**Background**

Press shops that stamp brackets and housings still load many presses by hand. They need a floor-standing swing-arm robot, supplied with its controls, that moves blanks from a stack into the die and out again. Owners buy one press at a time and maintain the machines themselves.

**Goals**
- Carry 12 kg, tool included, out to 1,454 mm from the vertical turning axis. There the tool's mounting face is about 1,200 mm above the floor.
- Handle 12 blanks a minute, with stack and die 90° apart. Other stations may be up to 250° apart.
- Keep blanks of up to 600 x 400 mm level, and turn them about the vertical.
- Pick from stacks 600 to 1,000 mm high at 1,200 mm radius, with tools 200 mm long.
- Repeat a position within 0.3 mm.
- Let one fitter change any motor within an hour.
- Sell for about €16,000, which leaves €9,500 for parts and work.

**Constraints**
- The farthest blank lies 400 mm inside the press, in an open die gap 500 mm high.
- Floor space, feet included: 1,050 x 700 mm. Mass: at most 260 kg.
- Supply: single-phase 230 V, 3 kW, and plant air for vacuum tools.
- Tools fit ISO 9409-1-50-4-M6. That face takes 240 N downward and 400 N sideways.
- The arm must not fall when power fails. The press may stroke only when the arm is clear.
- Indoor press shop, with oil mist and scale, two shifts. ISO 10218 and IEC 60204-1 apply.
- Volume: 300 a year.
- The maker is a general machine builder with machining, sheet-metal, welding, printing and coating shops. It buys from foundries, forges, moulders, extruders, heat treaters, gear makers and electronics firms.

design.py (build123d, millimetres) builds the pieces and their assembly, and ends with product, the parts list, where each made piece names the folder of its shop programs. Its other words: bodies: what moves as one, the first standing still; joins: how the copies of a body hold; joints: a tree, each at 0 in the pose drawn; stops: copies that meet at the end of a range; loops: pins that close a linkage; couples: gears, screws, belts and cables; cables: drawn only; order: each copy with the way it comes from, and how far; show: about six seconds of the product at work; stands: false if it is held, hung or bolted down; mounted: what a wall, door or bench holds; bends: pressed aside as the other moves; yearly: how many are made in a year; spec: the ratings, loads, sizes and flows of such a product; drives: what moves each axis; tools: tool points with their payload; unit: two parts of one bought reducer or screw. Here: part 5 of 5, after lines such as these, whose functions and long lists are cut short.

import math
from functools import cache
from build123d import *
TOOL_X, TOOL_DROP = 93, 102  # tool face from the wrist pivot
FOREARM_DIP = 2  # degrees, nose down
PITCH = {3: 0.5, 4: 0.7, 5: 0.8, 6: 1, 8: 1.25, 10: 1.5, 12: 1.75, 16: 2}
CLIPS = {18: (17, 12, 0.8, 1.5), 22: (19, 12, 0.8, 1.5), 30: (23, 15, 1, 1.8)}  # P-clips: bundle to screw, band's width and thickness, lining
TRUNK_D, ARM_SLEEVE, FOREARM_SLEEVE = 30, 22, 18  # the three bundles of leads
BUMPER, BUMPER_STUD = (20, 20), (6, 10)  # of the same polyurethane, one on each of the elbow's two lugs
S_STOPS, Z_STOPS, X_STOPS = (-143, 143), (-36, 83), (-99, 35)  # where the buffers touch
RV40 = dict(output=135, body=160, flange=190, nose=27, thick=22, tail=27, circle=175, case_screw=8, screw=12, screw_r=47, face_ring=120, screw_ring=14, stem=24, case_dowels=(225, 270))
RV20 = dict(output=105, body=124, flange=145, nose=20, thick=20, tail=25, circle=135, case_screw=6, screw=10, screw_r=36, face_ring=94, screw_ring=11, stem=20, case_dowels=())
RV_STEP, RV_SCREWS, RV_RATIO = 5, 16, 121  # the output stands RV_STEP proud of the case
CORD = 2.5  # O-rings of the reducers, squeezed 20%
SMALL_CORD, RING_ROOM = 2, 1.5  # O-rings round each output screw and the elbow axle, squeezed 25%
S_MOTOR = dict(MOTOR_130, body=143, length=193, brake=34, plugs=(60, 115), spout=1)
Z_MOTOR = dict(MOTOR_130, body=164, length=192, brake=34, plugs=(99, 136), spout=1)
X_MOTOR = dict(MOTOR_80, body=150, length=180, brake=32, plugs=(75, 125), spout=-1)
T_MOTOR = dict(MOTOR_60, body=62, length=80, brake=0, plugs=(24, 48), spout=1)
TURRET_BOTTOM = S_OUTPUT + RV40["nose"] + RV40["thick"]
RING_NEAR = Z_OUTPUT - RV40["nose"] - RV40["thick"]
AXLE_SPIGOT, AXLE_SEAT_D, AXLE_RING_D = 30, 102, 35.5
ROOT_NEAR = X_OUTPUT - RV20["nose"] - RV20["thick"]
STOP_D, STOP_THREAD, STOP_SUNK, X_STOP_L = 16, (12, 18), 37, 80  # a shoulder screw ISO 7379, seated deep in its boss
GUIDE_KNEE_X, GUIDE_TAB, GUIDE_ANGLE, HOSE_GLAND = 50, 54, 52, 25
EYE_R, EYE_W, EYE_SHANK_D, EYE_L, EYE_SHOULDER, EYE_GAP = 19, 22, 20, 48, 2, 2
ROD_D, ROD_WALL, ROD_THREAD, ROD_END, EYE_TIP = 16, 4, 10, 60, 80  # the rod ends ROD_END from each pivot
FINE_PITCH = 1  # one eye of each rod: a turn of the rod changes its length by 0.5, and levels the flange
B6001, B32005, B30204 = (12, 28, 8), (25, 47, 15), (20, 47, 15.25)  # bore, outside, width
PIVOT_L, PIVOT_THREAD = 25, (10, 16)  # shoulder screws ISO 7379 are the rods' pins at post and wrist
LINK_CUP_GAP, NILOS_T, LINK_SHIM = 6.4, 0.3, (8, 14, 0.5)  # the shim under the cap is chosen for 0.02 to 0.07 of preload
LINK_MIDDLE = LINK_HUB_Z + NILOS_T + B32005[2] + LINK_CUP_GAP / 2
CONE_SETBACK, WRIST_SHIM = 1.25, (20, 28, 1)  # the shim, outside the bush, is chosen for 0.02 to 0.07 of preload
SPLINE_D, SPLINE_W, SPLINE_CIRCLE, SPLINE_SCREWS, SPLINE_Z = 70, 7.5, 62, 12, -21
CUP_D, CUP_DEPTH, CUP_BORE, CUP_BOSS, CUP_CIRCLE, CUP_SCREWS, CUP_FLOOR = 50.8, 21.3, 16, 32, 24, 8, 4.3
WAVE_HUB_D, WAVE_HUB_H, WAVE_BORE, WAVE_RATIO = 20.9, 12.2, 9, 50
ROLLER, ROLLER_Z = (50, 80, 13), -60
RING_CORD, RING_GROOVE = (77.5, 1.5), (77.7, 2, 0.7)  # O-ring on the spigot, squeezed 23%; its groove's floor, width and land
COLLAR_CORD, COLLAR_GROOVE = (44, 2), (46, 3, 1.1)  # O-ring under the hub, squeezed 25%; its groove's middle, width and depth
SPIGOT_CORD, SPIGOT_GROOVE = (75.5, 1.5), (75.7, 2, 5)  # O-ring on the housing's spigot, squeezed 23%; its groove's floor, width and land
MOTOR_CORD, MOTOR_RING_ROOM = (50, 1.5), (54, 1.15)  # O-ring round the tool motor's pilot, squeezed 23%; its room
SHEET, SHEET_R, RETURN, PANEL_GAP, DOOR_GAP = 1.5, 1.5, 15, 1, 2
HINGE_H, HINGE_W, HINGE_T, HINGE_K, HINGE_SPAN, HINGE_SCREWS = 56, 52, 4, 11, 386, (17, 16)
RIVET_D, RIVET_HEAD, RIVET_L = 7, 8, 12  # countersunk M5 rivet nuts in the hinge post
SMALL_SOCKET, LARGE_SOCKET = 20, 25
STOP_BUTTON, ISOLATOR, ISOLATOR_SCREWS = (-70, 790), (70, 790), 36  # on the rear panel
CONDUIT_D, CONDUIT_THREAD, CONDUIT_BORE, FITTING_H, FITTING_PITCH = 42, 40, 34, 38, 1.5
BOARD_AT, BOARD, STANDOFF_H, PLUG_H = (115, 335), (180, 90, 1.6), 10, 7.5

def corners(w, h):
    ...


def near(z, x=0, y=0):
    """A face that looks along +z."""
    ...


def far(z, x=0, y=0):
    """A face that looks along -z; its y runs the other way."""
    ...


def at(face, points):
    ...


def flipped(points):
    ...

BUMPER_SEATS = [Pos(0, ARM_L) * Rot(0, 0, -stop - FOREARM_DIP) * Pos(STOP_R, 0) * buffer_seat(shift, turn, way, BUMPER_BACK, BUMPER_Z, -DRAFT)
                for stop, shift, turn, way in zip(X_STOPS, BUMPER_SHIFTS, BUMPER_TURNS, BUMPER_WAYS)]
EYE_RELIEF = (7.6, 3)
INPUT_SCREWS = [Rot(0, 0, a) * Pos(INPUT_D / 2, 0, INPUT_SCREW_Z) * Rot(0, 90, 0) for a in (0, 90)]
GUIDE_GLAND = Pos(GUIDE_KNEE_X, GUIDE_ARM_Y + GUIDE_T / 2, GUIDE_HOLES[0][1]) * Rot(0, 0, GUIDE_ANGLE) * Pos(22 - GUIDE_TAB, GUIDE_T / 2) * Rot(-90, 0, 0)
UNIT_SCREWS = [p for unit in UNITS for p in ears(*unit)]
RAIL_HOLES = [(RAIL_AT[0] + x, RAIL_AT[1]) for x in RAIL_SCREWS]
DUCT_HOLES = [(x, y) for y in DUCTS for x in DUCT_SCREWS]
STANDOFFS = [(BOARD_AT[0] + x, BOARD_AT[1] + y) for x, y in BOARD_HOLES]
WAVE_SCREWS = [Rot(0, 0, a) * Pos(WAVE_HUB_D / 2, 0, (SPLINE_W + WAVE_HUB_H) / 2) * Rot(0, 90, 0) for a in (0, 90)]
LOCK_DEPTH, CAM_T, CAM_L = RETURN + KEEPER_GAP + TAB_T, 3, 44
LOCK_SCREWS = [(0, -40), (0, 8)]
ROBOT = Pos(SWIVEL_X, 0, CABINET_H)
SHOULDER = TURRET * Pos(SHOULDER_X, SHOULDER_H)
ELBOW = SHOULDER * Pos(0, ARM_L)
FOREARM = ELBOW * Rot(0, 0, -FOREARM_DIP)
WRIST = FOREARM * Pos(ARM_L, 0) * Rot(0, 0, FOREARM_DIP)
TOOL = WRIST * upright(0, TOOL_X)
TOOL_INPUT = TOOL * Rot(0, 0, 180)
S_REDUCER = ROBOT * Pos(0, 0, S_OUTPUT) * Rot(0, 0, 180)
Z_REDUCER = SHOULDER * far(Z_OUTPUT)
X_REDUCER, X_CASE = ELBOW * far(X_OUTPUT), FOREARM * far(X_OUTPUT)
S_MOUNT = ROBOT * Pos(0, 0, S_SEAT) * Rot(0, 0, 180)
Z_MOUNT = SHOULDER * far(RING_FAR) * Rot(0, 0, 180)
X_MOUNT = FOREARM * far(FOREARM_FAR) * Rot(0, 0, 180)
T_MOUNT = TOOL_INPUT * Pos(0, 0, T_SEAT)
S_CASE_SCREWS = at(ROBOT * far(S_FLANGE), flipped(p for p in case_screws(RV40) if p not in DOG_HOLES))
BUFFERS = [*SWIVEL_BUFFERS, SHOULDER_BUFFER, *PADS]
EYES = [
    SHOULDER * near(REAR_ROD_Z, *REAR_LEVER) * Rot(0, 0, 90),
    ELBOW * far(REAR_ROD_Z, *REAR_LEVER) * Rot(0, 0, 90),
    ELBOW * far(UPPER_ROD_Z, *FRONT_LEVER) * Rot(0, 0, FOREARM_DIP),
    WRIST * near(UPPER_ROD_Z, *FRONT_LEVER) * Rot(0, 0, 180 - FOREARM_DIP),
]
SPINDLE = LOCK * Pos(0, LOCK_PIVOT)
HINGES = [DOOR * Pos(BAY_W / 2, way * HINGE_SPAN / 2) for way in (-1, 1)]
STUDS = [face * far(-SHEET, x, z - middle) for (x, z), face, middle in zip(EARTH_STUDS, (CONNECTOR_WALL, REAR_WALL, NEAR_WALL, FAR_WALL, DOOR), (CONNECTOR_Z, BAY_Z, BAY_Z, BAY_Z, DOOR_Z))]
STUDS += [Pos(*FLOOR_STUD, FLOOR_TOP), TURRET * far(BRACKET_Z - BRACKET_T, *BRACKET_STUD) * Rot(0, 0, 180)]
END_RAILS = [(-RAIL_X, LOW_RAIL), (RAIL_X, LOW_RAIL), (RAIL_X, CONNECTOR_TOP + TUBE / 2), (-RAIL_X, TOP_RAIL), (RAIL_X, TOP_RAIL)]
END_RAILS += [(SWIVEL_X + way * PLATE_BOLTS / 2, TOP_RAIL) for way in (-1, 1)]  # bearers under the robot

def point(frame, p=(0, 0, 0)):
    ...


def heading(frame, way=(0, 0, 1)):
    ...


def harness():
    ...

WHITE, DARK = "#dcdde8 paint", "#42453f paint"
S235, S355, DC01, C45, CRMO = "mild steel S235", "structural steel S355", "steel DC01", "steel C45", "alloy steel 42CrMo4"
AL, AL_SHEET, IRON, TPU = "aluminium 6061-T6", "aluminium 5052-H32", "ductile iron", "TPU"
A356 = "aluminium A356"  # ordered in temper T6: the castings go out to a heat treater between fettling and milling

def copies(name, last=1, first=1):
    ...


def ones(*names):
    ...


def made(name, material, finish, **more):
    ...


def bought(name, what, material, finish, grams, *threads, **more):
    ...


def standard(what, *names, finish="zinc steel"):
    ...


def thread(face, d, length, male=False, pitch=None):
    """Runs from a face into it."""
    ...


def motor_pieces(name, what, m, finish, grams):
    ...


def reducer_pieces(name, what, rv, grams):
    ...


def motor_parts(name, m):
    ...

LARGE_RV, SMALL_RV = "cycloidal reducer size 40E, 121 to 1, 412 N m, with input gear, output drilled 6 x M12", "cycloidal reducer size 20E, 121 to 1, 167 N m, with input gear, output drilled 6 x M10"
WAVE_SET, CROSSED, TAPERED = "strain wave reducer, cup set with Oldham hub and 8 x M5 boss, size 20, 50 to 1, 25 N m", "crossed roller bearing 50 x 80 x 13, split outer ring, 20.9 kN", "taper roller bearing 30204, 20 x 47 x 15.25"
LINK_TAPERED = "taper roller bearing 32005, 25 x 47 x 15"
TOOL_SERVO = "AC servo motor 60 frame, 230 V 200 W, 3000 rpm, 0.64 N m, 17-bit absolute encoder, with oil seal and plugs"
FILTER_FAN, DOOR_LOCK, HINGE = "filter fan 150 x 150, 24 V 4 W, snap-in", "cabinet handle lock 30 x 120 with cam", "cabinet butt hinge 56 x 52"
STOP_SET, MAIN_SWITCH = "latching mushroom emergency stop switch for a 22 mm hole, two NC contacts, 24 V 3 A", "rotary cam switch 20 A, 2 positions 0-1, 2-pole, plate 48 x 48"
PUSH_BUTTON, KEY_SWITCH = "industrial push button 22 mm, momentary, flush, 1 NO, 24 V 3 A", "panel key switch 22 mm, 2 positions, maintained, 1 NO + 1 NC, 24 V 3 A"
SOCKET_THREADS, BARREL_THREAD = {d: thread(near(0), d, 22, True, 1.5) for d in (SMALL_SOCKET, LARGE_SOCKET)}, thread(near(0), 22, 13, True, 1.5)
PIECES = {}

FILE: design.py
for entry in [
    *[made(name, S235, WHITE) for name in ("Foot", "Post", "Hinge post", "Side rail", "End rail", "Floor", "Top plate", "Seat block", "Riser", "Tab", "Mounting plate", "Base ring",
                                           "Mast", "Mast foot", "Mast cap", "Rod", "Back stay", "Box bracket")],
    *[made(name, S355, WHITE) for name in ("Hose shelf", "Guide foot", "Guide arm", "Swivel dog")],
    *[made(name, DC01, DARK) for name in ("Side panel", "Far panel", "Rear panel", "Stiffener")],
    *[made(name, DC01, "#4a5253 paint") for name in ("Connector panel", "Door")],
    made("Backplate", AL_SHEET, "aluminium"),
    made("Interface board", "FR4", "green plastic"),
    *[made(name, IRON, WHITE) for name in ("Turret", "Anchor post")],
    *[made(name, A356, WHITE) for name in ("Lower arm", "Forearm", "Elbow link", "Wrist body")],
    *[made(name, AL_SHEET, WHITE) for name in ("Arm cover", "Forearm cover")],
    made("Tool housing", AL, WHITE),
    made("Bearing ring", CRMO, WHITE),
    made("Axle cap", AL, WHITE),
    *[made(name, C45, WHITE, threads=[thread(Pos(EYE_TIP, 0, 0) * Rot(0, 90, 0), ROD_THREAD, EYE_TIP - EYE_L - EYE_RELIEF[1], True, pitch)])
      for name, pitch in (("Rod eye", PITCH[ROD_THREAD]), ("Fine rod eye", FINE_PITCH))],
    *[made(name, CRMO, "zinc steel") for name in ("Elbow axle", "Rod pin", "Wrist pin", "Wrist bush", "Stop pin")],
    made("Output collar", C45, "nickel"),
    *[made(name, C45, "blackened steel") for name in ("Output hub", "Input shaft", "Tool flange")],
    made("Clamp ring", S355, "blackened steel"),
    *[made(name, TPU, "white plastic") for name in ("Swivel buffer", "Shoulder buffer", "Buffer pad")],
    motor_pieces("Swivel", "AC servo motor 130 frame, 230 V 1 kW, 3000 rpm, 3.2 N m, 24 V brake, 17-bit absolute encoder, with plugs", S_MOTOR, "black paint", (1700, 2500, 1300, 1400)),
    motor_pieces("Shoulder", "AC servo motor 130 frame, 230 V 1.5 kW, 3000 rpm, 4.8 N m, 24 V brake, 17-bit absolute encoder, with plugs", Z_MOTOR, "#bfc0d0 paint", (1900, 3300, 1600, 1400)),
    motor_pieces("Elbow", "AC servo motor 80 frame, 230 V 750 W, 3000 rpm, 2.4 N m, 24 V brake, 17-bit absolute encoder, with plugs", X_MOTOR, "black paint", (750, 1400, 750, 550)),
    motor_pieces("Tool", TOOL_SERVO, T_MOTOR, "black paint", (250, 400, 200)),
    bought("Tool motor seal", TOOL_SERVO, "rubber NBR", "black rubber", 3),
    reducer_pieces("Large", LARGE_RV, RV40, (3500, 5300)),
    reducer_pieces("Elbow", SMALL_RV, RV20, (1800, 2600)),
    bought("Swivel input gear", LARGE_RV, "case-hardening steel", "ground steel", 550),
    bought("Shoulder input gear", LARGE_RV, "case-hardening steel", "ground steel", 400),
    bought("Elbow input gear", SMALL_RV, "case-hardening steel", "ground steel", 290),
    bought("Circular spline", WAVE_SET, "cast iron", "grey steel", 130),
    bought("Flexspline", WAVE_SET, "alloy steel", "bright steel", 56),
    bought("Wave generator", WAVE_SET, "bearing steel", "bright steel", 84, *[thread(p, 3, 5.9) for p in WAVE_SCREWS]),
    bought("Crossed roller outer", CROSSED, "bearing steel", "ground steel", 157),
    bought("Crossed roller inner", CROSSED, "bearing steel", "ground steel", 113),
    bought("Wrist bearing cup", TAPERED, "bearing steel 100Cr6", "ground steel", 40),
    bought("Wrist bearing cone", TAPERED, "bearing steel 100Cr6", "ground steel", 80),
    bought("Link bearing outer", LINK_TAPERED, "bearing steel 100Cr6", "ground steel", 36),
    bought("Link bearing inner", LINK_TAPERED, "bearing steel 100Cr6", "ground steel", 74),
    bought("Nilos ring", "Nilos sealing ring 32005 XAV", "steel", "zinc steel", 3.3),
    *[bought(name, "shim ring {} x {} x {}, steel, DIN 988".format(*size), "steel", "bright steel", grams) for name, size, grams in (("Link shim", LINK_SHIM, 0.4), ("Wrist shim", WRIST_SHIM, 2.4))],
    *[bought(name, "deep groove ball bearing 6001-2RS, 12 x 28 x 8, sealed on both sides", "bearing steel 100Cr6", "ground steel", grams)
      for name, grams in (("Eye bearing outer", 16), ("Eye bearing inner", 6))],
    *[bought(name, f"rotary shaft seal {size}, type A, nbr", "rubber NBR", "black rubber", grams)
      for name, size, grams in (("Large input seal", "40 x 62 x 7", 27), ("Elbow input seal", "35 x 52 x 7", 18), ("Wrist seal", "28 x 47 x 7", 16), ("Output seal", "55 x 70 x 8", 25))],
    *[standard(f"ORING {d}x{CORD}", name, finish="black rubber") for name, d in (("Large case O-ring", RV40["body"] - 4), ("Elbow case O-ring", RV20["body"] - 4), ("Large face O-ring", RV40["face_ring"]), ("Elbow face O-ring", RV20["face_ring"]))],
    *[standard(f"ORING {d}x{SMALL_CORD}", name, finish="black rubber") for name, d in (("Large screw O-ring", RV40["screw_ring"]), ("Elbow screw O-ring", RV20["screw_ring"]), ("Axle O-ring", AXLE_SPIGOT))],
    *[standard(f"ORING {d}x{cord}", name, finish="black rubber") for name, (d, cord) in (("Housing O-ring", RING_CORD), ("Collar O-ring", COLLAR_CORD), ("Spigot O-ring", SPIGOT_CORD), ("Motor O-ring", MOTOR_CORD))],
    *[bought(name, what, "spring steel", "blackened steel", grams, flexible=True)
      for name, what, grams in (("Circlip 47", "bore circlip DIN 472 47 x 1.75", 7), ("Circlip 28", "bore circlip DIN 472 28 x 1.2", 2), ("Circlip 12", "shaft circlip DIN 471 12 x 1", 0.5))],
    bought("Key", "parallel key DIN 6885 A 6 x 6 x 28", "steel C45", "bright steel", 7),
    bought("Grease nipple", "straight cone-head grease nipple M6 x 1", "steel", "zinc steel", 3, thread(near(0), 6, 5.5, True)),
    *[bought(name, f"shoulder screw {d} x {length}, M{m[0]}, ISO 7379, 12.9, zinc flake, ground shoulder bare", "alloy steel", "zinc steel", grams, thread(near(0), *m, True))
      for name, d, length, m, grams in (("Stop screw", STOP_D, X_STOP_L, STOP_THREAD, 178), ("Pivot screw", B6001[0], PIVOT_L, PIVOT_THREAD, 46))],
    bought("Stop buffer", "polyurethane buffer sleeve 28 x 16 x 43", TPU, "white plastic", 21),
    bought("Elbow bumper", "polyurethane buffer {} x {}, 95 Shore A, with a stud M{} x {}".format(*BUMPER, *BUMPER_STUD), TPU, "white plastic", 12, thread(near(0), *BUMPER_STUD, True)),
    bought("Door buffer", "rubber buffer 16 x 15 with a stud M5 x 10", "rubber", "black rubber", 6, thread(near(0), 5, 10, True)),
    bought("Seat shim", "laminated shim 45 x 45 x 1, peeled in steps of 0.05", "stainless steel 304", "bright steel", 15),
    bought("Rivet nut", "blind rivet nut M5, small countersunk head, 7 x 12", "steel", "zinc steel", 1.8, thread(near(-RIVET_L / 2), 5, RIVET_L / 2)),
    bought("Wave washer", "large washer ISO 7093 M4", "steel", "zinc steel", 0.8),
    bought("Conduit fitting", "swivelling conduit fitting M40 x 1.5 for 42 mm conduit", "PA6", "#dcdde8 plastic", 45, thread(near(0), CONDUIT_THREAD, 12, True, 1.5)),
    bought("Hose fitting", "conduit fitting M25 x 1.5 for 28 mm conduit", "PA6", "#dcdde8 plastic", 20, thread(near(0), HOSE_GLAND, 12, True, 1.5)),
    bought("Hose clamp", "hose clamp block 20 mm", "PA6", "#dcdde8 plastic", 25),
    *[bought(name, f"rubber-lined cable clamp DIN 3016-1, {d} x {CLIPS[d][1]}, hole 5.3", "steel", "zinc steel", grams)
      for name, d, grams in (("Trunk clip", TRUNK_D, 21), ("Large clip", ARM_SLEEVE, 11), ("Small clip", FOREARM_SLEEVE, 9))],
    bought("Clip spacer", "round spacer 5.3 x 12 x 20", "aluminium", "aluminium", 5),
    bought("Connector box", "harness connector box 110 x 80 x 55, modular plug for power, signals and air, cable glands, 400 V 25 A", "aluminium", WHITE, 650),
    bought("Earth stud", "earthing weld stud M5 x 12 with a 12 mm flange", "steel", "copper", 2.5, thread(near(12), 5, 11, True)),
    bought("Earth terminal", "crimp ring terminal M5, 1.5-2.5 mm2", "copper", "tin", 1),
    bought("Air union", "push-in union 8 mm with fixing lug", "PBT", "white plastic", 8),
    bought("Tool socket", "circular socket M12, 5 poles, keyed, with fixing lug", "PBT", "white plastic", 12),
    *[bought(f"Lock nut M{d}", f"hex lock nut M{d}x1.5", "brass", "nickel", grams, thread(near(high), d, high, pitch=1.5)) for d, high, grams in ((20, 3, 5), (22, 2.5, 4), (25, 3.5, 9), (40, 7, 50))],
    bought("Grille", FILTER_FAN, "ABS V0", "#3b3d39 plastic", 150),
    bought("Exit grille", "exit filter grille 150 x 150 with filter mat, snap-in", "ABS V0", "#3b3d39 plastic", 150),
    bought("Fan", FILTER_FAN, "PBT", "black plastic", 172),
    bought("Signal socket", "circular panel socket M20, 17 poles, keyed", "PA6", "black plastic", 15, SOCKET_THREADS[SMALL_SOCKET]),
    bought("Air inlet", "push-in bulkhead union M20, 6 mm", "PBT", "black plastic", 15, SOCKET_THREADS[SMALL_SOCKET]),
    bought("Mains inlet", "circular mains inlet M25, 250 V 20 A, 2 poles and earth, keyed", "PA6", "black plastic", 25, SOCKET_THREADS[LARGE_SOCKET]),
    bought("Pendant socket", "circular panel socket M25, 19 poles, keyed", "PA6", "black plastic", 25, SOCKET_THREADS[LARGE_SOCKET]),
    bought("Stop button", STOP_SET, "PA6", "red plastic", 28, BARREL_THREAD),
    bought("Stop contacts", STOP_SET, "PA6", "grey plastic", 28),
    bought("Mode switch", KEY_SWITCH, "zinc", "chrome", 50, BARREL_THREAD),
    bought("Mode contacts", KEY_SWITCH, "PA6", "grey plastic", 36),
    bought("Brake button", PUSH_BUTTON, "PA6", "black plastic", 17, BARREL_THREAD),
    bought("Button contacts", PUSH_BUTTON, "PA6", "grey plastic", 20),
    bought("Isolator knob", MAIN_SWITCH, "ABS", "red plastic", 17),
    bought("Isolator", MAIN_SWITCH, "PA6", "black plastic", 60, *[thread(p, 4, 9) for p in at(near(-SHEET), corners(ISOLATOR_SCREWS, ISOLATOR_SCREWS))]),
    bought("Hinge frame leaf", HINGE, "zinc", WHITE, 55),
    bought("Hinge door leaf", HINGE, "zinc", WHITE, 40),
    bought("Lock body", DOOR_LOCK, "zinc", "#3f4546 paint", 140, *[thread(p, 4, 8) for p in at(far(-12), flipped(LOCK_SCREWS))]),
    bought("Lock handle", DOOR_LOCK, "zinc", "#4a5253 paint", 90, thread(far(0.3 - LOCK_DEPTH - CAM_T), 5, 12)),
    bought("Lock cylinder", DOOR_LOCK, "brass", "chrome", 7),
    bought("Lock saddle", DOOR_LOCK, "steel", "zinc steel", 45),
    bought("Lock cam", DOOR_LOCK, "steel", "zinc steel", 19),
    bought("Large servo drive", "AC servo drive 230 V 1.5 kW, 25 A peak, safe torque off", "PC-ABS V0", "dark grey plastic", 1700),
    bought("Small servo drive", "AC servo drive 230 V 750 W, 14 A peak, safe torque off", "PC-ABS V0", "dark grey plastic", 1100),
    bought("Motion controller", "four-axis robot motion controller 24 V 15 W", "steel", "black paint", 800),
    bought("Braking resistor", "braking resistor 50 ohm 150 W with thermal switch", "aluminium", "aluminium", 250),
    bought("Mains filter", "mains filter 250 V 20 A", "steel", "nickel", 450),
    bought("Vacuum unit", "vacuum ejector with filter, silencer, vacuum switch, self-holding supply valve and blow-off valve, 24 V 2 W", "PBT", "light grey plastic", 210),
    bought("Encoder battery", "encoder battery box 3.6 V, four primary cells with fuse", "ABS", "black plastic", 110),
    bought("Earth bar", "earth terminal bar, 13 ways", "brass", "brass", 90),
    bought("Mounting rail", "top-hat rail EN 60715 35 x 7.5, 480 long", "steel", "zinc steel", 165),
    bought("Wiring duct", "slotted wiring duct 44 x 30, 460 long", "PVC", "grey plastic", 86),
    bought("Circuit breaker", "circuit breaker C16, 2 poles, 230 V", "PA6", "white plastic", 220),
    bought("Contactor", "contactor 25 A with mirror contact, coil 24 V 5 W", "PA6", "grey plastic", 500),
    bought("Safety relay", "configurable two-channel safety relay 24 V, 20 inputs, 10 outputs of 4 A, with off-delay and monitored reset", "PA6", "yellow plastic", 350),
    bought("Press relay", "relay with force-guided contacts, 3 NO and 1 NC, 6 A, coil 24 V, on a rail socket", "PA6", "grey plastic", 80),
    bought("Power supply", "rail power supply 230 V to 24 V 240 W", "aluminium", "aluminium", 1000),
    bought("Terminal blocks", "rail terminal blocks 2.5 mm2, 10 ways, five with a 4 A fuse", "PA6", "grey plastic", 90),
    bought("Harness terminals", "rail terminal blocks in tiers, 22 ways of 2.5 mm2 and 32 signal ways, with screen clamps", "PA6", "grey plastic", 330),
    bought("Standoff", "brass hexagon board spacer M3, 10 high, with stud", "brass", "brass", 2.2, thread(near(0), 3, 6, True), thread(near(STANDOFF_H), 3, 6)),
    standard("ISO2338 8x20", "Dowel", finish="ground steel"),
    bought("Diamond pin", "diamond locating pin, hardened and ground, shank 8 m6 x 10, head 7.96 x 10 with lands of 1.6", "steel", "ground steel", 6),
    standard("ISO7089 M12", "Shoulder washer", "Wrist washer"), standard("ISO4032 M10", "Jam nut"), standard("ISO4032 M10x1", "Fine jam nut"),
    standard("ISO4032 M4", "Ejector nut"), standard("ISO4032 M5", "Hinge nut", "Clamp nut", "Earth nut"), standard("ISO7040 M12", "Wrist nut"),
    # Class 12.9: the flexspline's eight pass 130 N m by friction
    *[standard(f"ISO4762 M{size}", *names) for size, *names in (
        ("3x6", "Board screw"), ("3x16", "Spline screw"), ("4x8", "Unit screw", "Resistor screw", "Box screw"), ("4x10", "Ejector screw"), ("4x30", "Wave screw"),
        ("5x16", "Tool motor screw", "Flexspline screw"), ("5x12", "Flange screw"), ("5x20", "Collar screw"), ("5x50", "Clamp screw"), ("5x55", "Housing screw"),
        ("6x20", "Elbow motor screw"), ("6x35", "Elbow case screw"), ("6x40", "Gear screw"), ("8x20", "Shoulder motor screw", "Bracket screw"), ("8x25", "Swivel motor screw"),
        ("8x35", "Large case screw", "Post screw"), ("8x45", "Dog screw"), ("10x55", "Elbow bolt"), ("12x40", "Plate bolt", "Swivel bolt"), ("12x70", "Shoulder bolt"))],
    *[standard(f"ISO7380 M{size}", *names) for size, *names in (
        ("4x8", "Lock screw"), ("4x10", "Cover screw"), ("4x12", "Isolator screw", "Union screw"), ("5x10", "Shelf screw", "Cam screw"), ("5x12", "Backplate screw", "Pin screw", "Clip screw", "Buffer screw"),
        ("5x16", "Guide screw"), ("5x30", "Spacer screw"), ("8x25", "Mast screw"))],
    standard("ISO7380 M5x8", "Panel screw", finish="grey steel"),
    *[standard(f"ISO10642 M{size}", name) for size, name in (("5x12", "Door hinge screw"), ("5x16", "Frame hinge screw"), ("5x16", "Ring screw"), ("8x20", "Cap screw"))],
    *[standard(f"ISO4026 M{size}", *names) for size, *names in (
        ("3x5", "Wave set screw"), ("4x6", "Input set screw"), ("6x5", "Duct screw"), ("6x6", "Tool drain screw", "Level screw"), ("8x10", "Shoulder drain screw"), ("12x12", "Swivel drain screw"))],
]:
    PIECES.update(entry)


def rotor_body(k, name):
    return [f"{name} rotor-1", f"{name} input gear-1", f"Key-{k}", f"Gear screw-{k}"]


def inner_rings(k):
    return copies("Eye bearing inner", 2 * k, 2 * k - 1)


def rod_body(k):
    ends = (2 * k, 2 * k - 1)
    return [*(f"{name}-{k}" for name in ("Rod", "Rod eye", "Fine rod eye", "Jam nut", "Fine jam nut")), *copies("Circlip 28", *ends), *copies("Eye bearing outer", 4 * k, 4 * k - 3)]


def earth_parts(k):
    return [f"Earth {part}-{k}" for part in ("stud", "terminal", "nut")]


SWIVEL_SCREWS, SHOULDER_SCREWS = copies("Large case screw", len(S_CASE_SCREWS)), copies("Large case screw", len(S_CASE_SCREWS) + RV_SCREWS, len(S_CASE_SCREWS) + 1)
BODIES = {
    "frame": ["Top plate-1"],
    "turret": [*ones("Turret", "Anchor post", "Hose shelf", "Mast", "Mast foot", "Mast cap", "Lock nut M40", "Swivel dog", "Box bracket", "Connector box", "Large clip", "Pivot screw"), "Conduit fitting-2",
               *copies("Post screw", 4), *copies("Dowel", 4), *copies("Swivel buffer", 2), *copies("Buffer screw", 2), *copies("Shelf screw", 2), *copies("Mast screw", 2), *copies("Bracket screw", 2), *copies("Box screw", 2), "Clip screw-2", *earth_parts(7),
               *copies("Large reducer case", 2), *SWIVEL_SCREWS, *SHOULDER_SCREWS, *copies("Dog screw", 4), *copies("Large case O-ring", 2), *copies("Large input seal", 2),
               *copies("Grease nipple", 2), *motor_parts("Swivel", S_MOTOR), *motor_parts("Shoulder", Z_MOTOR), *copies("Swivel motor screw", 4), *copies("Shoulder motor screw", 4), *inner_rings(1)],
    "lower arm": [*ones("Lower arm", "Arm cover", "Shoulder drain screw", "Elbow reducer output", "Elbow face O-ring", "Axle O-ring", "Elbow axle", "Link shim", "Axle cap", "Cap screw"), "Large reducer output-2", "Large face O-ring-2",
                  *copies("Diamond pin", 3, 2), *copies("Shoulder bolt", 6), *copies("Elbow bolt", 6), *copies("Cover screw", 8), *copies("Link bearing inner", 2), *copies("Nilos ring", 2), *ones("Shoulder buffer", "Buffer pad"), *copies("Buffer screw", 4, 3), *copies("Elbow bumper", 2),
                  *copies("Shoulder washer", 6), *copies("Large screw O-ring", 12, 7), *copies("Elbow screw O-ring", 6), *copies("Large clip", 3, 2), *copies("Clip screw", 4, 3)],
    "forearm": [*ones("Forearm", "Forearm cover", "Elbow reducer case", "Elbow case O-ring", "Elbow input seal", "Stop screw", "Stop buffer", "Guide foot", "Guide arm", "Hose clamp", "Hose fitting", "Vacuum unit"),
                "Lock nut M25-3", "Grease nipple-3", *copies("Elbow case screw", RV_SCREWS), *motor_parts("Elbow", X_MOTOR), *copies("Elbow motor screw", 4), *copies("Cover screw", 16, 9),
                *copies("Guide screw", 2), *copies("Clamp screw", 2), *copies("Clamp nut", 2), *copies("Circlip 47", 4, 3), *copies("Wrist bearing cup", 2), *copies("Wrist seal", 2),
                *copies("Ejector screw", 2), *copies("Ejector nut", 2), "Large clip-4", *ones("Clip spacer", "Spacer screw"), *copies("Small clip", 2), *copies("Clip screw", 6, 5)],
    "elbow link": ["Elbow link-1", "Buffer pad-2", "Buffer screw-5", *copies("Circlip 47", 2), *copies("Link bearing outer", 2), *copies("Rod pin", 2), *copies("Circlip 12", 2), *inner_rings(2), *inner_rings(3)],
    "rear rod": rod_body(1),
    "upper rod": rod_body(2),
    "wrist": [*ones("Wrist body", "Wrist pin", "Wrist bush", "Wrist shim", "Wrist washer", "Wrist nut", "Air union", "Tool socket", "Tool housing", "Tool drain screw", "Bearing ring", "Housing O-ring", "Output seal"),
              *ones("Crossed roller outer", "Circular spline", "Spigot O-ring", "Motor O-ring", "Tool motor seal", "Level screw", "Duct screw"), *copies("Union screw", 2), "Grease nipple-4", "Small clip-3", "Clip screw-7", "Pivot screw-2", *inner_rings(4),
              *copies("Pin screw", 4), *copies("Wrist bearing cone", 2), *copies("Housing screw", 6), *copies("Spline screw", SPLINE_SCREWS), *motor_parts("Tool", T_MOTOR), *copies("Tool motor screw", 4)],
    "flange": [*ones("Tool flange", "Output collar", "Collar O-ring", "Output hub", "Crossed roller inner", "Flexspline", "Clamp ring"),
               *copies("Flexspline screw", CUP_SCREWS), *copies("Collar screw", 6), *copies("Flange screw", 6)],
    "swivel rotor": rotor_body(1, "Swivel"),
    "shoulder rotor": rotor_body(2, "Shoulder"),
    "elbow rotor": rotor_body(3, "Elbow"),
    "tool rotor": [*ones("Tool rotor", "Input shaft", "Wave generator", "Wave washer", "Wave screw"), *copies("Input set screw", 2), *copies("Wave set screw", 2)],
    "door": [*ones("Door", "Lock body", "Lock saddle"), *copies("Exit grille", 2), *copies("Lock screw", 2), *copies("Hinge door leaf", 2), *copies("Door hinge screw", 4), *copies("Hinge nut", 4), *earth_parts(5)],
    "handle": ones("Lock handle", "Lock cylinder", "Lock cam", "Cam screw"),
}

POSTS = ["Hinge post-1", *copies("Post", 3)]  # front far, rear far, rear near, front near
RAIL_COPIES = ["Circuit breaker-1", *copies("Contactor", 2), *copies("Press relay", 2), *ones("Safety relay", "Power supply", "Terminal blocks", "Harness terminals")]
TAB_POSTS = [3, 2, 2, 3, 1, 0, 0, 1, 2, 1, 1, 2, 0, 3, 3, 0, 3, 3, 3]
WELDS = [  # MAG fillets
    *zip(copies("Foot", 4), POSTS), *[(post, "Top plate-1") for post in POSTS],
    *[(f"Side rail-{k + 1}", POSTS[p]) for k in range(4) for p in ((2, 3), (0, 1))[k % 2]],
    *[(f"End rail-{k + 1}", POSTS[p]) for k in range(5) for p in ((1, 2) if END_RAILS[k][0] < 0 else (0, 3))],
    *[(bearer, rail) for bearer in copies("End rail", 7, 6) for rail in copies("Side rail", 4, 3)],
    *[("Floor-1", rail) for rail in copies("Side rail", 2) + copies("End rail", 2)],
    *[("Top plate-1", other) for other in copies("Side rail", 4, 3) + copies("End rail", 7, 4) + copies("Seat block", 4) + ["Riser-1", "Tab-20"]],
    *[(stay, other) for stay in copies("Back stay", 2) for other in ("Floor-1", "End rail-6")],
    *[(tab, POSTS[p]) for tab, p in zip(copies("Tab", len(TAB_POSTS)), TAB_POSTS)],
    ("Mast-1", "Mast foot-1"), ("Mast-1", "Mast cap-1"),
    *zip(copies("Stiffener", 3), ones("Side panel", "Far panel", "Rear panel")),  # spot welds, 50 apart
    *zip(copies("Earth stud", 7), ones("Connector panel", "Rear panel", "Side panel", "Far panel", "Door", "Floor", "Box bracket")),  # by capacitor discharge
]
EYE_COPIES = [f"{name}-{k}" for k in (1, 2) for name in ("Rod eye", "Fine rod eye")]
PRESSED = [
    *[(pin, "Elbow link-1") for pin in copies("Rod pin", 2)],
    ("Stop pin-1", "Mounting plate-1"),
    *zip(copies("Diamond pin", 3), ones("Mounting plate", "Lower arm", "Lower arm")),
    *zip(copies("Dowel", 4), ones("Turret", "Turret", "Swivel dog", "Swivel dog")),
    *[(f"Eye bearing outer-{k + 1}", EYE_COPIES[k // 2]) for k in range(8)],
    *[(bearing, "Elbow link-1") for bearing in copies("Link bearing outer", 2)],
    *[(part, "Forearm-1") for part in copies("Wrist bearing cup", 2) + copies("Wrist seal", 2) + ["Elbow input seal-1"]],
    *[(part, "Turret-1") for part in copies("Large input seal", 2)],
    ("Output seal-1", "Bearing ring-1"),
]
CRIMPED = [(nut, "Hinge post-1") for nut in copies("Rivet nut", 4)]
SNAPPED = [*[(grille, "Side panel-1") for grille in copies("Grille", 2)], *[(grille, "Door-1") for grille in copies("Exit grille", 2)], *[(unit, "Mounting rail-1") for unit in RAIL_COPIES]]

UPWARD, DOWNWARD, NEAR, FAR, FRONT, REAR = [0, 0, 1], [0, 0, -1], [0, -1, 0], [0, 1, 0], [1, 0, 0], [-1, 0, 0]


def put(names, way=None, travel=60):
    names = [names] if isinstance(names, str) else list(names)
    return {"put": names, **({"from": way, "travel": travel} if way else {})}


def group(name, steps, way, travel):
    return [{"group": name, "steps": steps}, put("@" + name, way, travel)]


def drive_steps(k, name, m, mount):
    """A motor takes its key and input gear on the bench, and goes in through the seal."""
    out, shaft = heading(mount), heading(mount, (0, 0, -1))
    bench = [put([*motor_parts(name, m), f"{name} rotor-1"]), put(f"Key-{k}", heading(mount, (1, 0, 0)), 20), put(f"{name} input gear-1", shaft, 50), put(f"Gear screw-{k}", shaft, 130)]
    return [*group(name + " drive", bench, out, 140), put(copies(name + " motor screw", 4), out, 200)]


def reducer_steps(name, k, place, screws):
    out = heading(place, (0, 0, -1))
    bench = [put([f"{name} reducer case-{k}", f"{name} reducer output-{k}"]), put(f"{name} case O-ring-{k}", heading(place), 40), put(f"{name} face O-ring-{k}", out, 10)]
    return [*group(f"{name} reducer {k}", bench, out, 60), put(screws, out, 60)]


def eye_steps(k):
    out, nut = heading(EYES[k - 1]), EYE_COPIES[k - 1].replace("Rod eye", "Jam nut").replace("rod eye", "jam nut")
    return [put(EYE_COPIES[k - 1]), *[put([f"Eye bearing outer-{n}", f"Eye bearing inner-{n}"], out, 30) for n in (2 * k - 1, 2 * k)], put(f"Circlip 28-{k}", out, 10), put(nut, heading(EYES[k - 1], (1, 0, 0)), 35)]


def rod_steps(k):
    return [put(f"Rod-{k}"), *[step for n in (2 * k - 1, 2 * k) for step in group(f"eye {n}", eye_steps(n), heading(EYES[n - 1], (-1, 0, 0)), 30)]]


def buffer_steps(k, name):
    out = heading(BUFFERS[k - 1])
    return [put(name, out, 20), put(f"Buffer screw-{k}", out, 70)]


def earth_steps(k):
    return [put(part, heading(STUDS[k - 1]), 20) for part in earth_parts(k)]


def wall_steps(name, k, way, fittings):
    return [*group(name, [put(name + "-1"), *fittings], way, 80), put(copies("Panel screw", 4 * k, 4 * k - 3), way, 20)]


FOREARM_UP, GLAND_OUT = heading(FOREARM, (0, 1, 0)), heading(FOREARM * GUIDE_GLAND)
ORDER = [
    # the frame is welded and coated
    put(POSTS),
    put(["Side rail-1", "Side rail-3"], NEAR), put(["Side rail-2", "Side rail-4"], FAR), put(["End rail-1", "End rail-4"], REAR), put(["End rail-2", "End rail-3", "End rail-5"], FRONT),
    put("Floor-1", DOWNWARD, 130), put(copies("Foot", 4), DOWNWARD, 20), put(copies("End rail", 7, 6), UPWARD),
    put(copies("Tab", 4), NEAR), put(copies("Tab", 8, 5), FAR), put(copies("Tab", 12, 9), REAR), put(copies("Tab", 19, 13), FRONT), put(copies("Back stay", 2), REAR),
    put("Top plate-1", UPWARD), put(copies("Seat block", 4) + ["Riser-1"], UPWARD), put("Tab-20", DOWNWARD), *earth_steps(6),
    put(copies("Rivet nut", 4) + copies("Door buffer", 2), FRONT, 20), {"put": ["Trunk clip-1"], "path": [[0, -20, 0], [0, 0, -100], [0, -400, 0]]},
    {"put": ["Clip screw-1"], "path": [[0, -30, 0], [0, 0, -100], [0, -400, 0]]},
    # controls
    {"group": "controls", "steps": [
        put("Backplate-1"), put("Braking resistor-1", REAR), put(copies("Resistor screw", 2), REAR),
        put([*copies("Large servo drive", 2), *copies("Small servo drive", 2), *copies("Wiring duct", 2), *copies("Standoff", len(STANDOFFS)),
             *ones("Motion controller", "Mains filter", "Encoder battery", "Earth bar", "Mounting rail")], FRONT),
        put(copies("Unit screw", len(UNIT_SCREWS + RAIL_HOLES + DUCT_HOLES)), FRONT, 200), put(RAIL_COPIES, FRONT), put("Interface board-1", FRONT), put(copies("Board screw", len(STANDOFFS)), FRONT)]},
    {"put": ["@controls"], "path": [[50, 0, 0], [0, -600, 0]]},  # in through the side, and back onto the stays
    put(copies("Backplate screw", 4), FRONT, 40),
    # swivel
    put(copies("Seat shim", 4), UPWARD, 20),
    *group("base", [
        put("Turret-1"), put("Large input seal-1", UPWARD, 20), put("Large input seal-2", FAR, 20), put(copies("Grease nipple", 2), FAR, 20), put(copies("Dowel", 2), NEAR, 20),
        *reducer_steps("Large", 1, S_REDUCER, SWIVEL_SCREWS),
        *group("dog", [put("Swivel dog-1"), put(copies("Dowel", 4, 3), UPWARD, 30), *buffer_steps(1, "Swivel buffer-1"), *buffer_steps(2, "Swivel buffer-2")], DOWNWARD, 40), put(copies("Dog screw", 4), DOWNWARD),
        *group("plate", [put("Mounting plate-1"), put(["Base ring-1", "Diamond pin-1", *copies("Large screw O-ring", 6)], UPWARD, 30), put(copies("Ring screw", 4), UPWARD, 30), put("Swivel drain screw-1", NEAR, 20),
                         put("Stop pin-1", UPWARD, 30)], DOWNWARD, 40),
        put(copies("Swivel bolt", 6), DOWNWARD)], UPWARD, 60),
    put(copies("Plate bolt", 4), UPWARD),
    *drive_steps(1, "Swivel", S_MOTOR, S_MOUNT),
    # shoulder
    *reducer_steps("Large", 2, Z_REDUCER, SHOULDER_SCREWS),
    *drive_steps(2, "Shoulder", Z_MOTOR, Z_MOUNT),
    *group("lower arm", [put("Lower arm-1"), put(copies("Diamond pin", 3, 2) + copies("Large screw O-ring", 12, 7) + copies("Elbow screw O-ring", 6), FAR, 30), put(ones("Shoulder drain screw", "Axle O-ring"), NEAR, 20),
                         put("Arm cover-1", FAR, 20), put(copies("Cover screw", 8), FAR, 20), *buffer_steps(3, "Shoulder buffer-1"), *buffer_steps(4, "Buffer pad-1"),
                         *[put(bumper, heading(SHOULDER * seat), 20) for bumper, seat in zip(copies("Elbow bumper", 2), BUMPER_SEATS)]], NEAR, 60),
    put(copies("Shoulder washer", 6), NEAR, 70), put(copies("Shoulder bolt", 6), NEAR, 130),
    # elbow
    *group("forearm", [
        put("Forearm-1"), put(["Elbow input seal-1", "Grease nipple-3", "Circlip 47-4"], FAR, 40), put(["Circlip 47-3", "Stop buffer-1"], NEAR, 40), put("Stop screw-1", NEAR, 110),
        *[put([f"Wrist bearing cup-{k}", f"Wrist bearing cone-{k}"], way, 40) for k, way in ((1, NEAR), (2, FAR))], put("Wrist seal-1", NEAR, 20), put("Wrist seal-2", FAR, 20),
        *group("ejector", [put("Forearm cover-1"), put("Vacuum unit-1", FAR, 20), put(copies("Ejector screw", 2), FAR, 60), put(copies("Ejector nut", 2), NEAR, 20)], FAR, 40),
        put(copies("Cover screw", 16, 9), FAR, 20),
        *reducer_steps("Elbow", 1, X_CASE, copies("Elbow case screw", RV_SCREWS)), *drive_steps(3, "Elbow", X_MOTOR, X_MOUNT),
        put("Guide foot-1", FOREARM_UP, 80), put(copies("Guide screw", 2), FAR, 20), put("Hose clamp-1", FOREARM_UP),
        *group("guide", [put("Guide arm-1"), put("Hose fitting-1", GLAND_OUT, 20), put("Lock nut M25-3", [-v for v in GLAND_OUT], 15)], FOREARM_UP, 60), put(copies("Clamp screw", 2), FOREARM_UP),
        put(copies("Clamp nut", 2), [-v for v in FOREARM_UP], 15)], FAR, 60),
    put("Elbow axle-1", NEAR, 20), put(copies("Elbow bolt", 6), NEAR, 80),
    # wrist
    *group("wrist", [
        put("Wrist body-1"), put("Grease nipple-4", UPWARD, 20), put("Duct screw-1", FRONT, 20), put("Level screw-1", FAR, 20), put(ones("Air union", "Tool socket"), FAR, 20), put(copies("Union screw", 2), FAR, 20),
        *group("tool gearing", [
            put("Tool housing-1"), put("Tool drain screw-1", FAR, 20), put(ones("Circular spline", "Spigot O-ring"), UPWARD, 20), put(copies("Spline screw", SPLINE_SCREWS), UPWARD, 30),
            *group("tool output", [put("Output hub-1"), put(ones("Crossed roller outer", "Crossed roller inner"), DOWNWARD, 20), put("Flexspline-1", UPWARD, 20), put("Clamp ring-1", UPWARD, 40),
                                   put(copies("Flexspline screw", CUP_SCREWS), UPWARD, 45)], DOWNWARD, 60)], DOWNWARD, 40),
        *group("bearing ring", [put("Bearing ring-1"), put("Output seal-1", DOWNWARD, 20), put("Housing O-ring-1", UPWARD, 10)], DOWNWARD, 20), put(copies("Housing screw", 6), DOWNWARD),
        *group("collar", [put("Output collar-1"), put("Collar O-ring-1", UPWARD, 10)], DOWNWARD, 30), put(copies("Collar screw", 6), DOWNWARD, 40),
        put("Tool flange-1", DOWNWARD, 20), put(copies("Flange screw", 6), DOWNWARD, 40),
        *group("tool drive", [
            put([*motor_parts("Tool", T_MOTOR), *ones("Tool rotor", "Tool motor seal")]), put("Motor O-ring-1", DOWNWARD, 40), put("Input shaft-1", DOWNWARD, 40), put("Wave generator-1", DOWNWARD, 20), put("Wave washer-1", DOWNWARD, 10), put("Wave screw-1", DOWNWARD, 40),
            *[put([f"Input set screw-{k + 1}", f"Wave set screw-{k + 1}"], heading(TOOL_INPUT * p), 30) for k, p in enumerate(INPUT_SCREWS)]], UPWARD, 150),
        put(copies("Tool motor screw", 4), UPWARD, 110)], FRONT, 100),
    put("Wrist pin-1", NEAR, 140), put(copies("Pin screw", 4), NEAR, 20), put("Wrist bush-1", FAR), *[put(part, FAR, 30) for part in ones("Wrist shim", "Wrist washer", "Wrist nut")],
    # levelling linkage: the link takes both rods on the bench, and goes onto its axle; then a screw pins each rod's free end
    put("Anchor post-1", NEAR, 30), put(copies("Post screw", 4), NEAR), put("Hose shelf-1", NEAR), put(copies("Shelf screw", 2), NEAR, 70),
    put("Nilos ring-1", NEAR, 50),
    *group("link", [
        put("Elbow link-1"), *buffer_steps(5, "Buffer pad-2"), put("Circlip 47-1", FAR, 25), put("Circlip 47-2", NEAR, 25), put(ones("Link bearing outer", "Link bearing inner"), FAR, 20),
        put(["Link bearing outer-2", "Link bearing inner-2"], NEAR, 20), put(copies("Rod pin", 2), FAR, 25),
        *group("rear rod", rod_steps(1), FAR, 40), *group("upper rod", rod_steps(2), FAR, 40), put(copies("Circlip 12", 2), FAR, 10)], NEAR, 110),
    put(["Nilos ring-2", "Link shim-1"], NEAR, 20), put("Axle cap-1", NEAR, 20), put("Cap screw-1", NEAR, 30), put(copies("Pivot screw", 2), NEAR),
    # harness and covers
    *group("junction", [put("Box bracket-1"), *earth_steps(7), put("Connector box-1", FAR, 20), put(copies("Box screw", 2), FAR, 70)], FAR, 60), put(copies("Bracket screw", 2), FAR, 30),
    put("Clip spacer-1", FAR, 30), put(copies("Large clip", 4) + copies("Small clip", 3), FAR, 30), put([*copies("Clip screw", 7, 2), "Spacer screw-1"], FAR, 40),
    *group("mast", [put("Mast-1"), put("Mast foot-1", FRONT, 30), put("Mast cap-1", UPWARD, 20)], REAR, 60),
    put(copies("Mast screw", 2), REAR, 30), put(copies("Conduit fitting", 2), UPWARD, 30), put("Lock nut M40-1", DOWNWARD, 20),
    *group("door", [
        put("Door-1"), *earth_steps(5), put([*ones("Lock body", "Lock handle", "Lock cylinder"), *copies("Hinge frame leaf", 2), *copies("Hinge door leaf", 2), *copies("Exit grille", 2)], FRONT, 40), put(copies("Door hinge screw", 4), FRONT, 20),
        put(["Lock saddle-1", *copies("Hinge nut", 4)], REAR, 20), put(copies("Lock screw", 2), REAR, 20)], FRONT, 40),
    put(copies("Frame hinge screw", 4), FRONT, 20), *[{"put": [part], "path": [[-70, 0, 0], [0, -130, 0]]} for part in ones("Lock cam", "Cam screw")],
    *wall_steps("Connector panel", 4, FRONT, [*earth_steps(1), put([*copies("Signal socket", 4), *ones("Air inlet", "Mains inlet", "Pendant socket")], FRONT, 30), put(copies("Lock nut M20", 5) + copies("Lock nut M25", 2), REAR, 30)]),
    *wall_steps("Rear panel", 3, REAR, [
        put("Stiffener-3", FRONT, 40), *earth_steps(2), put([*ones("Stop button", "Mode switch", "Isolator knob"), *copies("Brake button", 3)], REAR, 30), put([*copies("Lock nut M22", 5), "Isolator-1"], FRONT, 30),
        put([*ones("Stop contacts", "Mode contacts"), *copies("Button contacts", 3)], FRONT, 20), put(copies("Isolator screw", 4), REAR, 20)]),
    *wall_steps("Far panel", 2, FAR, [put("Stiffener-2", NEAR, 40), *earth_steps(4)]), *wall_steps("Side panel", 1, NEAR, [put("Stiffener-1", FAR, 40), *earth_steps(3)]),
    put(copies("Grille", 2) + copies("Fan", 2), NEAR),
]


def hinge(name, on, moves, frame, axis=FAR, **more):
    return {"name": name, "type": "hinge", "on": on, "moves": moves, "at": point(frame), "axis": axis, **more}


# The ranges count from the pose as drawn, and the controller ties them together. Shoulder + elbow stays between -27 and +90; at -32 the elbow's buffer meets the link's pad.
# Its interference zones, which hold in jogging too, keep arm, rod and leads 20 off the conduit's arch:
#   swivel -60 to +75: shoulder over -7;  swivel -80 to +110: shoulder over 0;  the whole swivel: shoulder over +20.
# Further back the shoulder goes only to fold the arm for transport: under the service password, at teach speed, with the swivel at +100 and the pliant conduit held aside.
# The controller also adds up the drives' draw, and lengthens the ramps to hold the whole under 3 kW.
product = {
    "name": "Four-axis press-tending robot, 12 kg, 1454 mm, on its control cabinet",
    "yearly": 300,
    "pieces": PIECES,
    "bodies": BODIES,
    "joins": [[a, b, how] for pairs, how in ((WELDS, "weld"), (PRESSED, "press"), (CRIMPED, "crimp"), (SNAPPED, "snap")) for a, b in pairs],
    "joints": [
        hinge("swivel", "frame", "turret", ROBOT * near(TURRET_BOTTOM), UPWARD, range=[-140, 140], after={"shoulder": 30}),
        hinge("shoulder", "turret", "lower arm", SHOULDER * near(RING_NEAR), range=[-35, 80], after={"swivel": 100, "elbow": 10}),
        hinge("elbow", "lower arm", "forearm", ELBOW * near(ROOT_NEAR), range=[-95 - FOREARM_DIP, 35 - FOREARM_DIP], after={"shoulder": 65}),
        hinge("wrist", "forearm", "wrist", WRIST),
        hinge("tool", "wrist", "flange", TOOL * near(ROLLER_Z + ROLLER[2] / 2), UPWARD, range=[-360, 360]),
        hinge("elbow link", "lower arm", "elbow link", ELBOW * near(LINK_MIDDLE)),
        hinge("rear rod", "turret", "rear rod", EYES[0]),
        hinge("upper rod", "elbow link", "upper rod", EYES[2]),
        hinge("swivel rotor", "turret", "swivel rotor", S_MOUNT, UPWARD),
        hinge("shoulder rotor", "turret", "shoulder rotor", Z_MOUNT),
        hinge("elbow rotor", "forearm", "elbow rotor", X_MOUNT),
        hinge("tool rotor", "wrist", "tool rotor", T_MOUNT, UPWARD),
        hinge("door", "frame", "door", HINGES[0] * near(HINGE_K / 2 + 0.5), UPWARD, range=[0, 180], after={"handle": 90}, holds_by="hand"),
        hinge("handle", "door", "handle", SPINDLE, FRONT, range=[0, 90], holds_by=ones("Lock handle", "Lock body")),
    ],

    "stops": [{"joint": joint, "at": angle, "between": [striker, buffer]} for joint, angles, striker, buffers in (
        ("swivel", S_STOPS, "Stop pin-1", copies("Swivel buffer", 2)), ("shoulder", Z_STOPS, "Turret-1", ones("Buffer pad", "Shoulder buffer")),
        ("elbow", X_STOPS, "Stop buffer-1", copies("Elbow bumper", 2))) for angle, buffer in zip(angles, buffers)],
    "bends": [[buffer, "Door-1"] for buffer in copies("Door buffer", 2)],
    "loops": [{"between": ["rear rod", "elbow link"], "at": point(EYES[1]), "axis": FAR}, {"between": ["upper rod", "wrist"], "at": point(EYES[3]), "axis": FAR}],
    "couples": [
        {"follows": "swivel rotor", "drive": "swivel", "ratio": -RV_RATIO, "between": ones("Swivel input gear", "Large reducer output"), "unit": True},
        {"follows": "shoulder rotor", "drive": "shoulder", "ratio": RV_RATIO, "between": ["Shoulder input gear-1", "Large reducer output-2"], "unit": True},
        {"follows": "elbow rotor", "drive": "elbow", "ratio": -RV_RATIO, "between": ones("Elbow input gear", "Elbow reducer output"), "unit": True},
        {"follows": "tool rotor", "drive": "tool", "ratio": -WAVE_RATIO, "between": ones("Wave generator", "Flexspline"), "unit": True},
    ],
    "drives": [  # the lesser of motor x ratio x 0.8 (strain wave: 0.75) and the reducer's own rating
        {"joint": "swivel", "by": ones("Swivel stator", "Swivel rotor"), "rated": 310, "peak": 930, "speed": 148, "brake": True},
        {"joint": "shoulder", "by": ones("Shoulder stator", "Shoulder rotor"), "rated": 412, "peak": 1029, "speed": 120, "brake": True},
        {"joint": "elbow", "by": ones("Elbow stator", "Elbow rotor"), "rated": 167, "peak": 412, "speed": 148, "brake": True},
        {"joint": "tool", "by": ones("Tool stator", "Tool rotor"), "rated": 24, "peak": 56, "speed": 360},
    ],
    "tools": [{"on": "Tool flange-1", "at": point(TOOL * near(-TOOL_DROP)), "payload_kg": 12}],
    "cables": harness(),
    "order": ORDER,
    "show": [
        {"move": {"swivel": -70, "shoulder": 20, "elbow": 0, "tool": 70}, "seconds": 1},
        {"move": {"shoulder": 45, "elbow": -5}, "seconds": 0.7},
        {"move": {"shoulder": 5, "elbow": 10}, "seconds": 0.7},
        {"move": {"swivel": 75, "tool": -165}, "seconds": 1.3},
        {"move": {"shoulder": 68, "elbow": -62}, "seconds": 0.9},
        {"move": {"shoulder": 72, "elbow": -58}, "seconds": 0.4},
        {"move": {"shoulder": 0, "elbow": 0}, "seconds": 0.9},
        {"move": {"swivel": 0, "tool": 0}, "seconds": 0.7},
    ],
    "stands": False,
    "mounted": copies("Foot", 4),  # on four M16 floor anchors
    "spec": {"grams": 220000, "volts": 230, "watts": 3000,  # the payload at 2 g, and payload and wrist at 2 g sideways
             "loads": [{"on": "Tool flange-1", "newtons": 240, "way": DOWNWARD}, {"on": "Tool flange-1", "newtons": 400, "way": FAR}]},
}
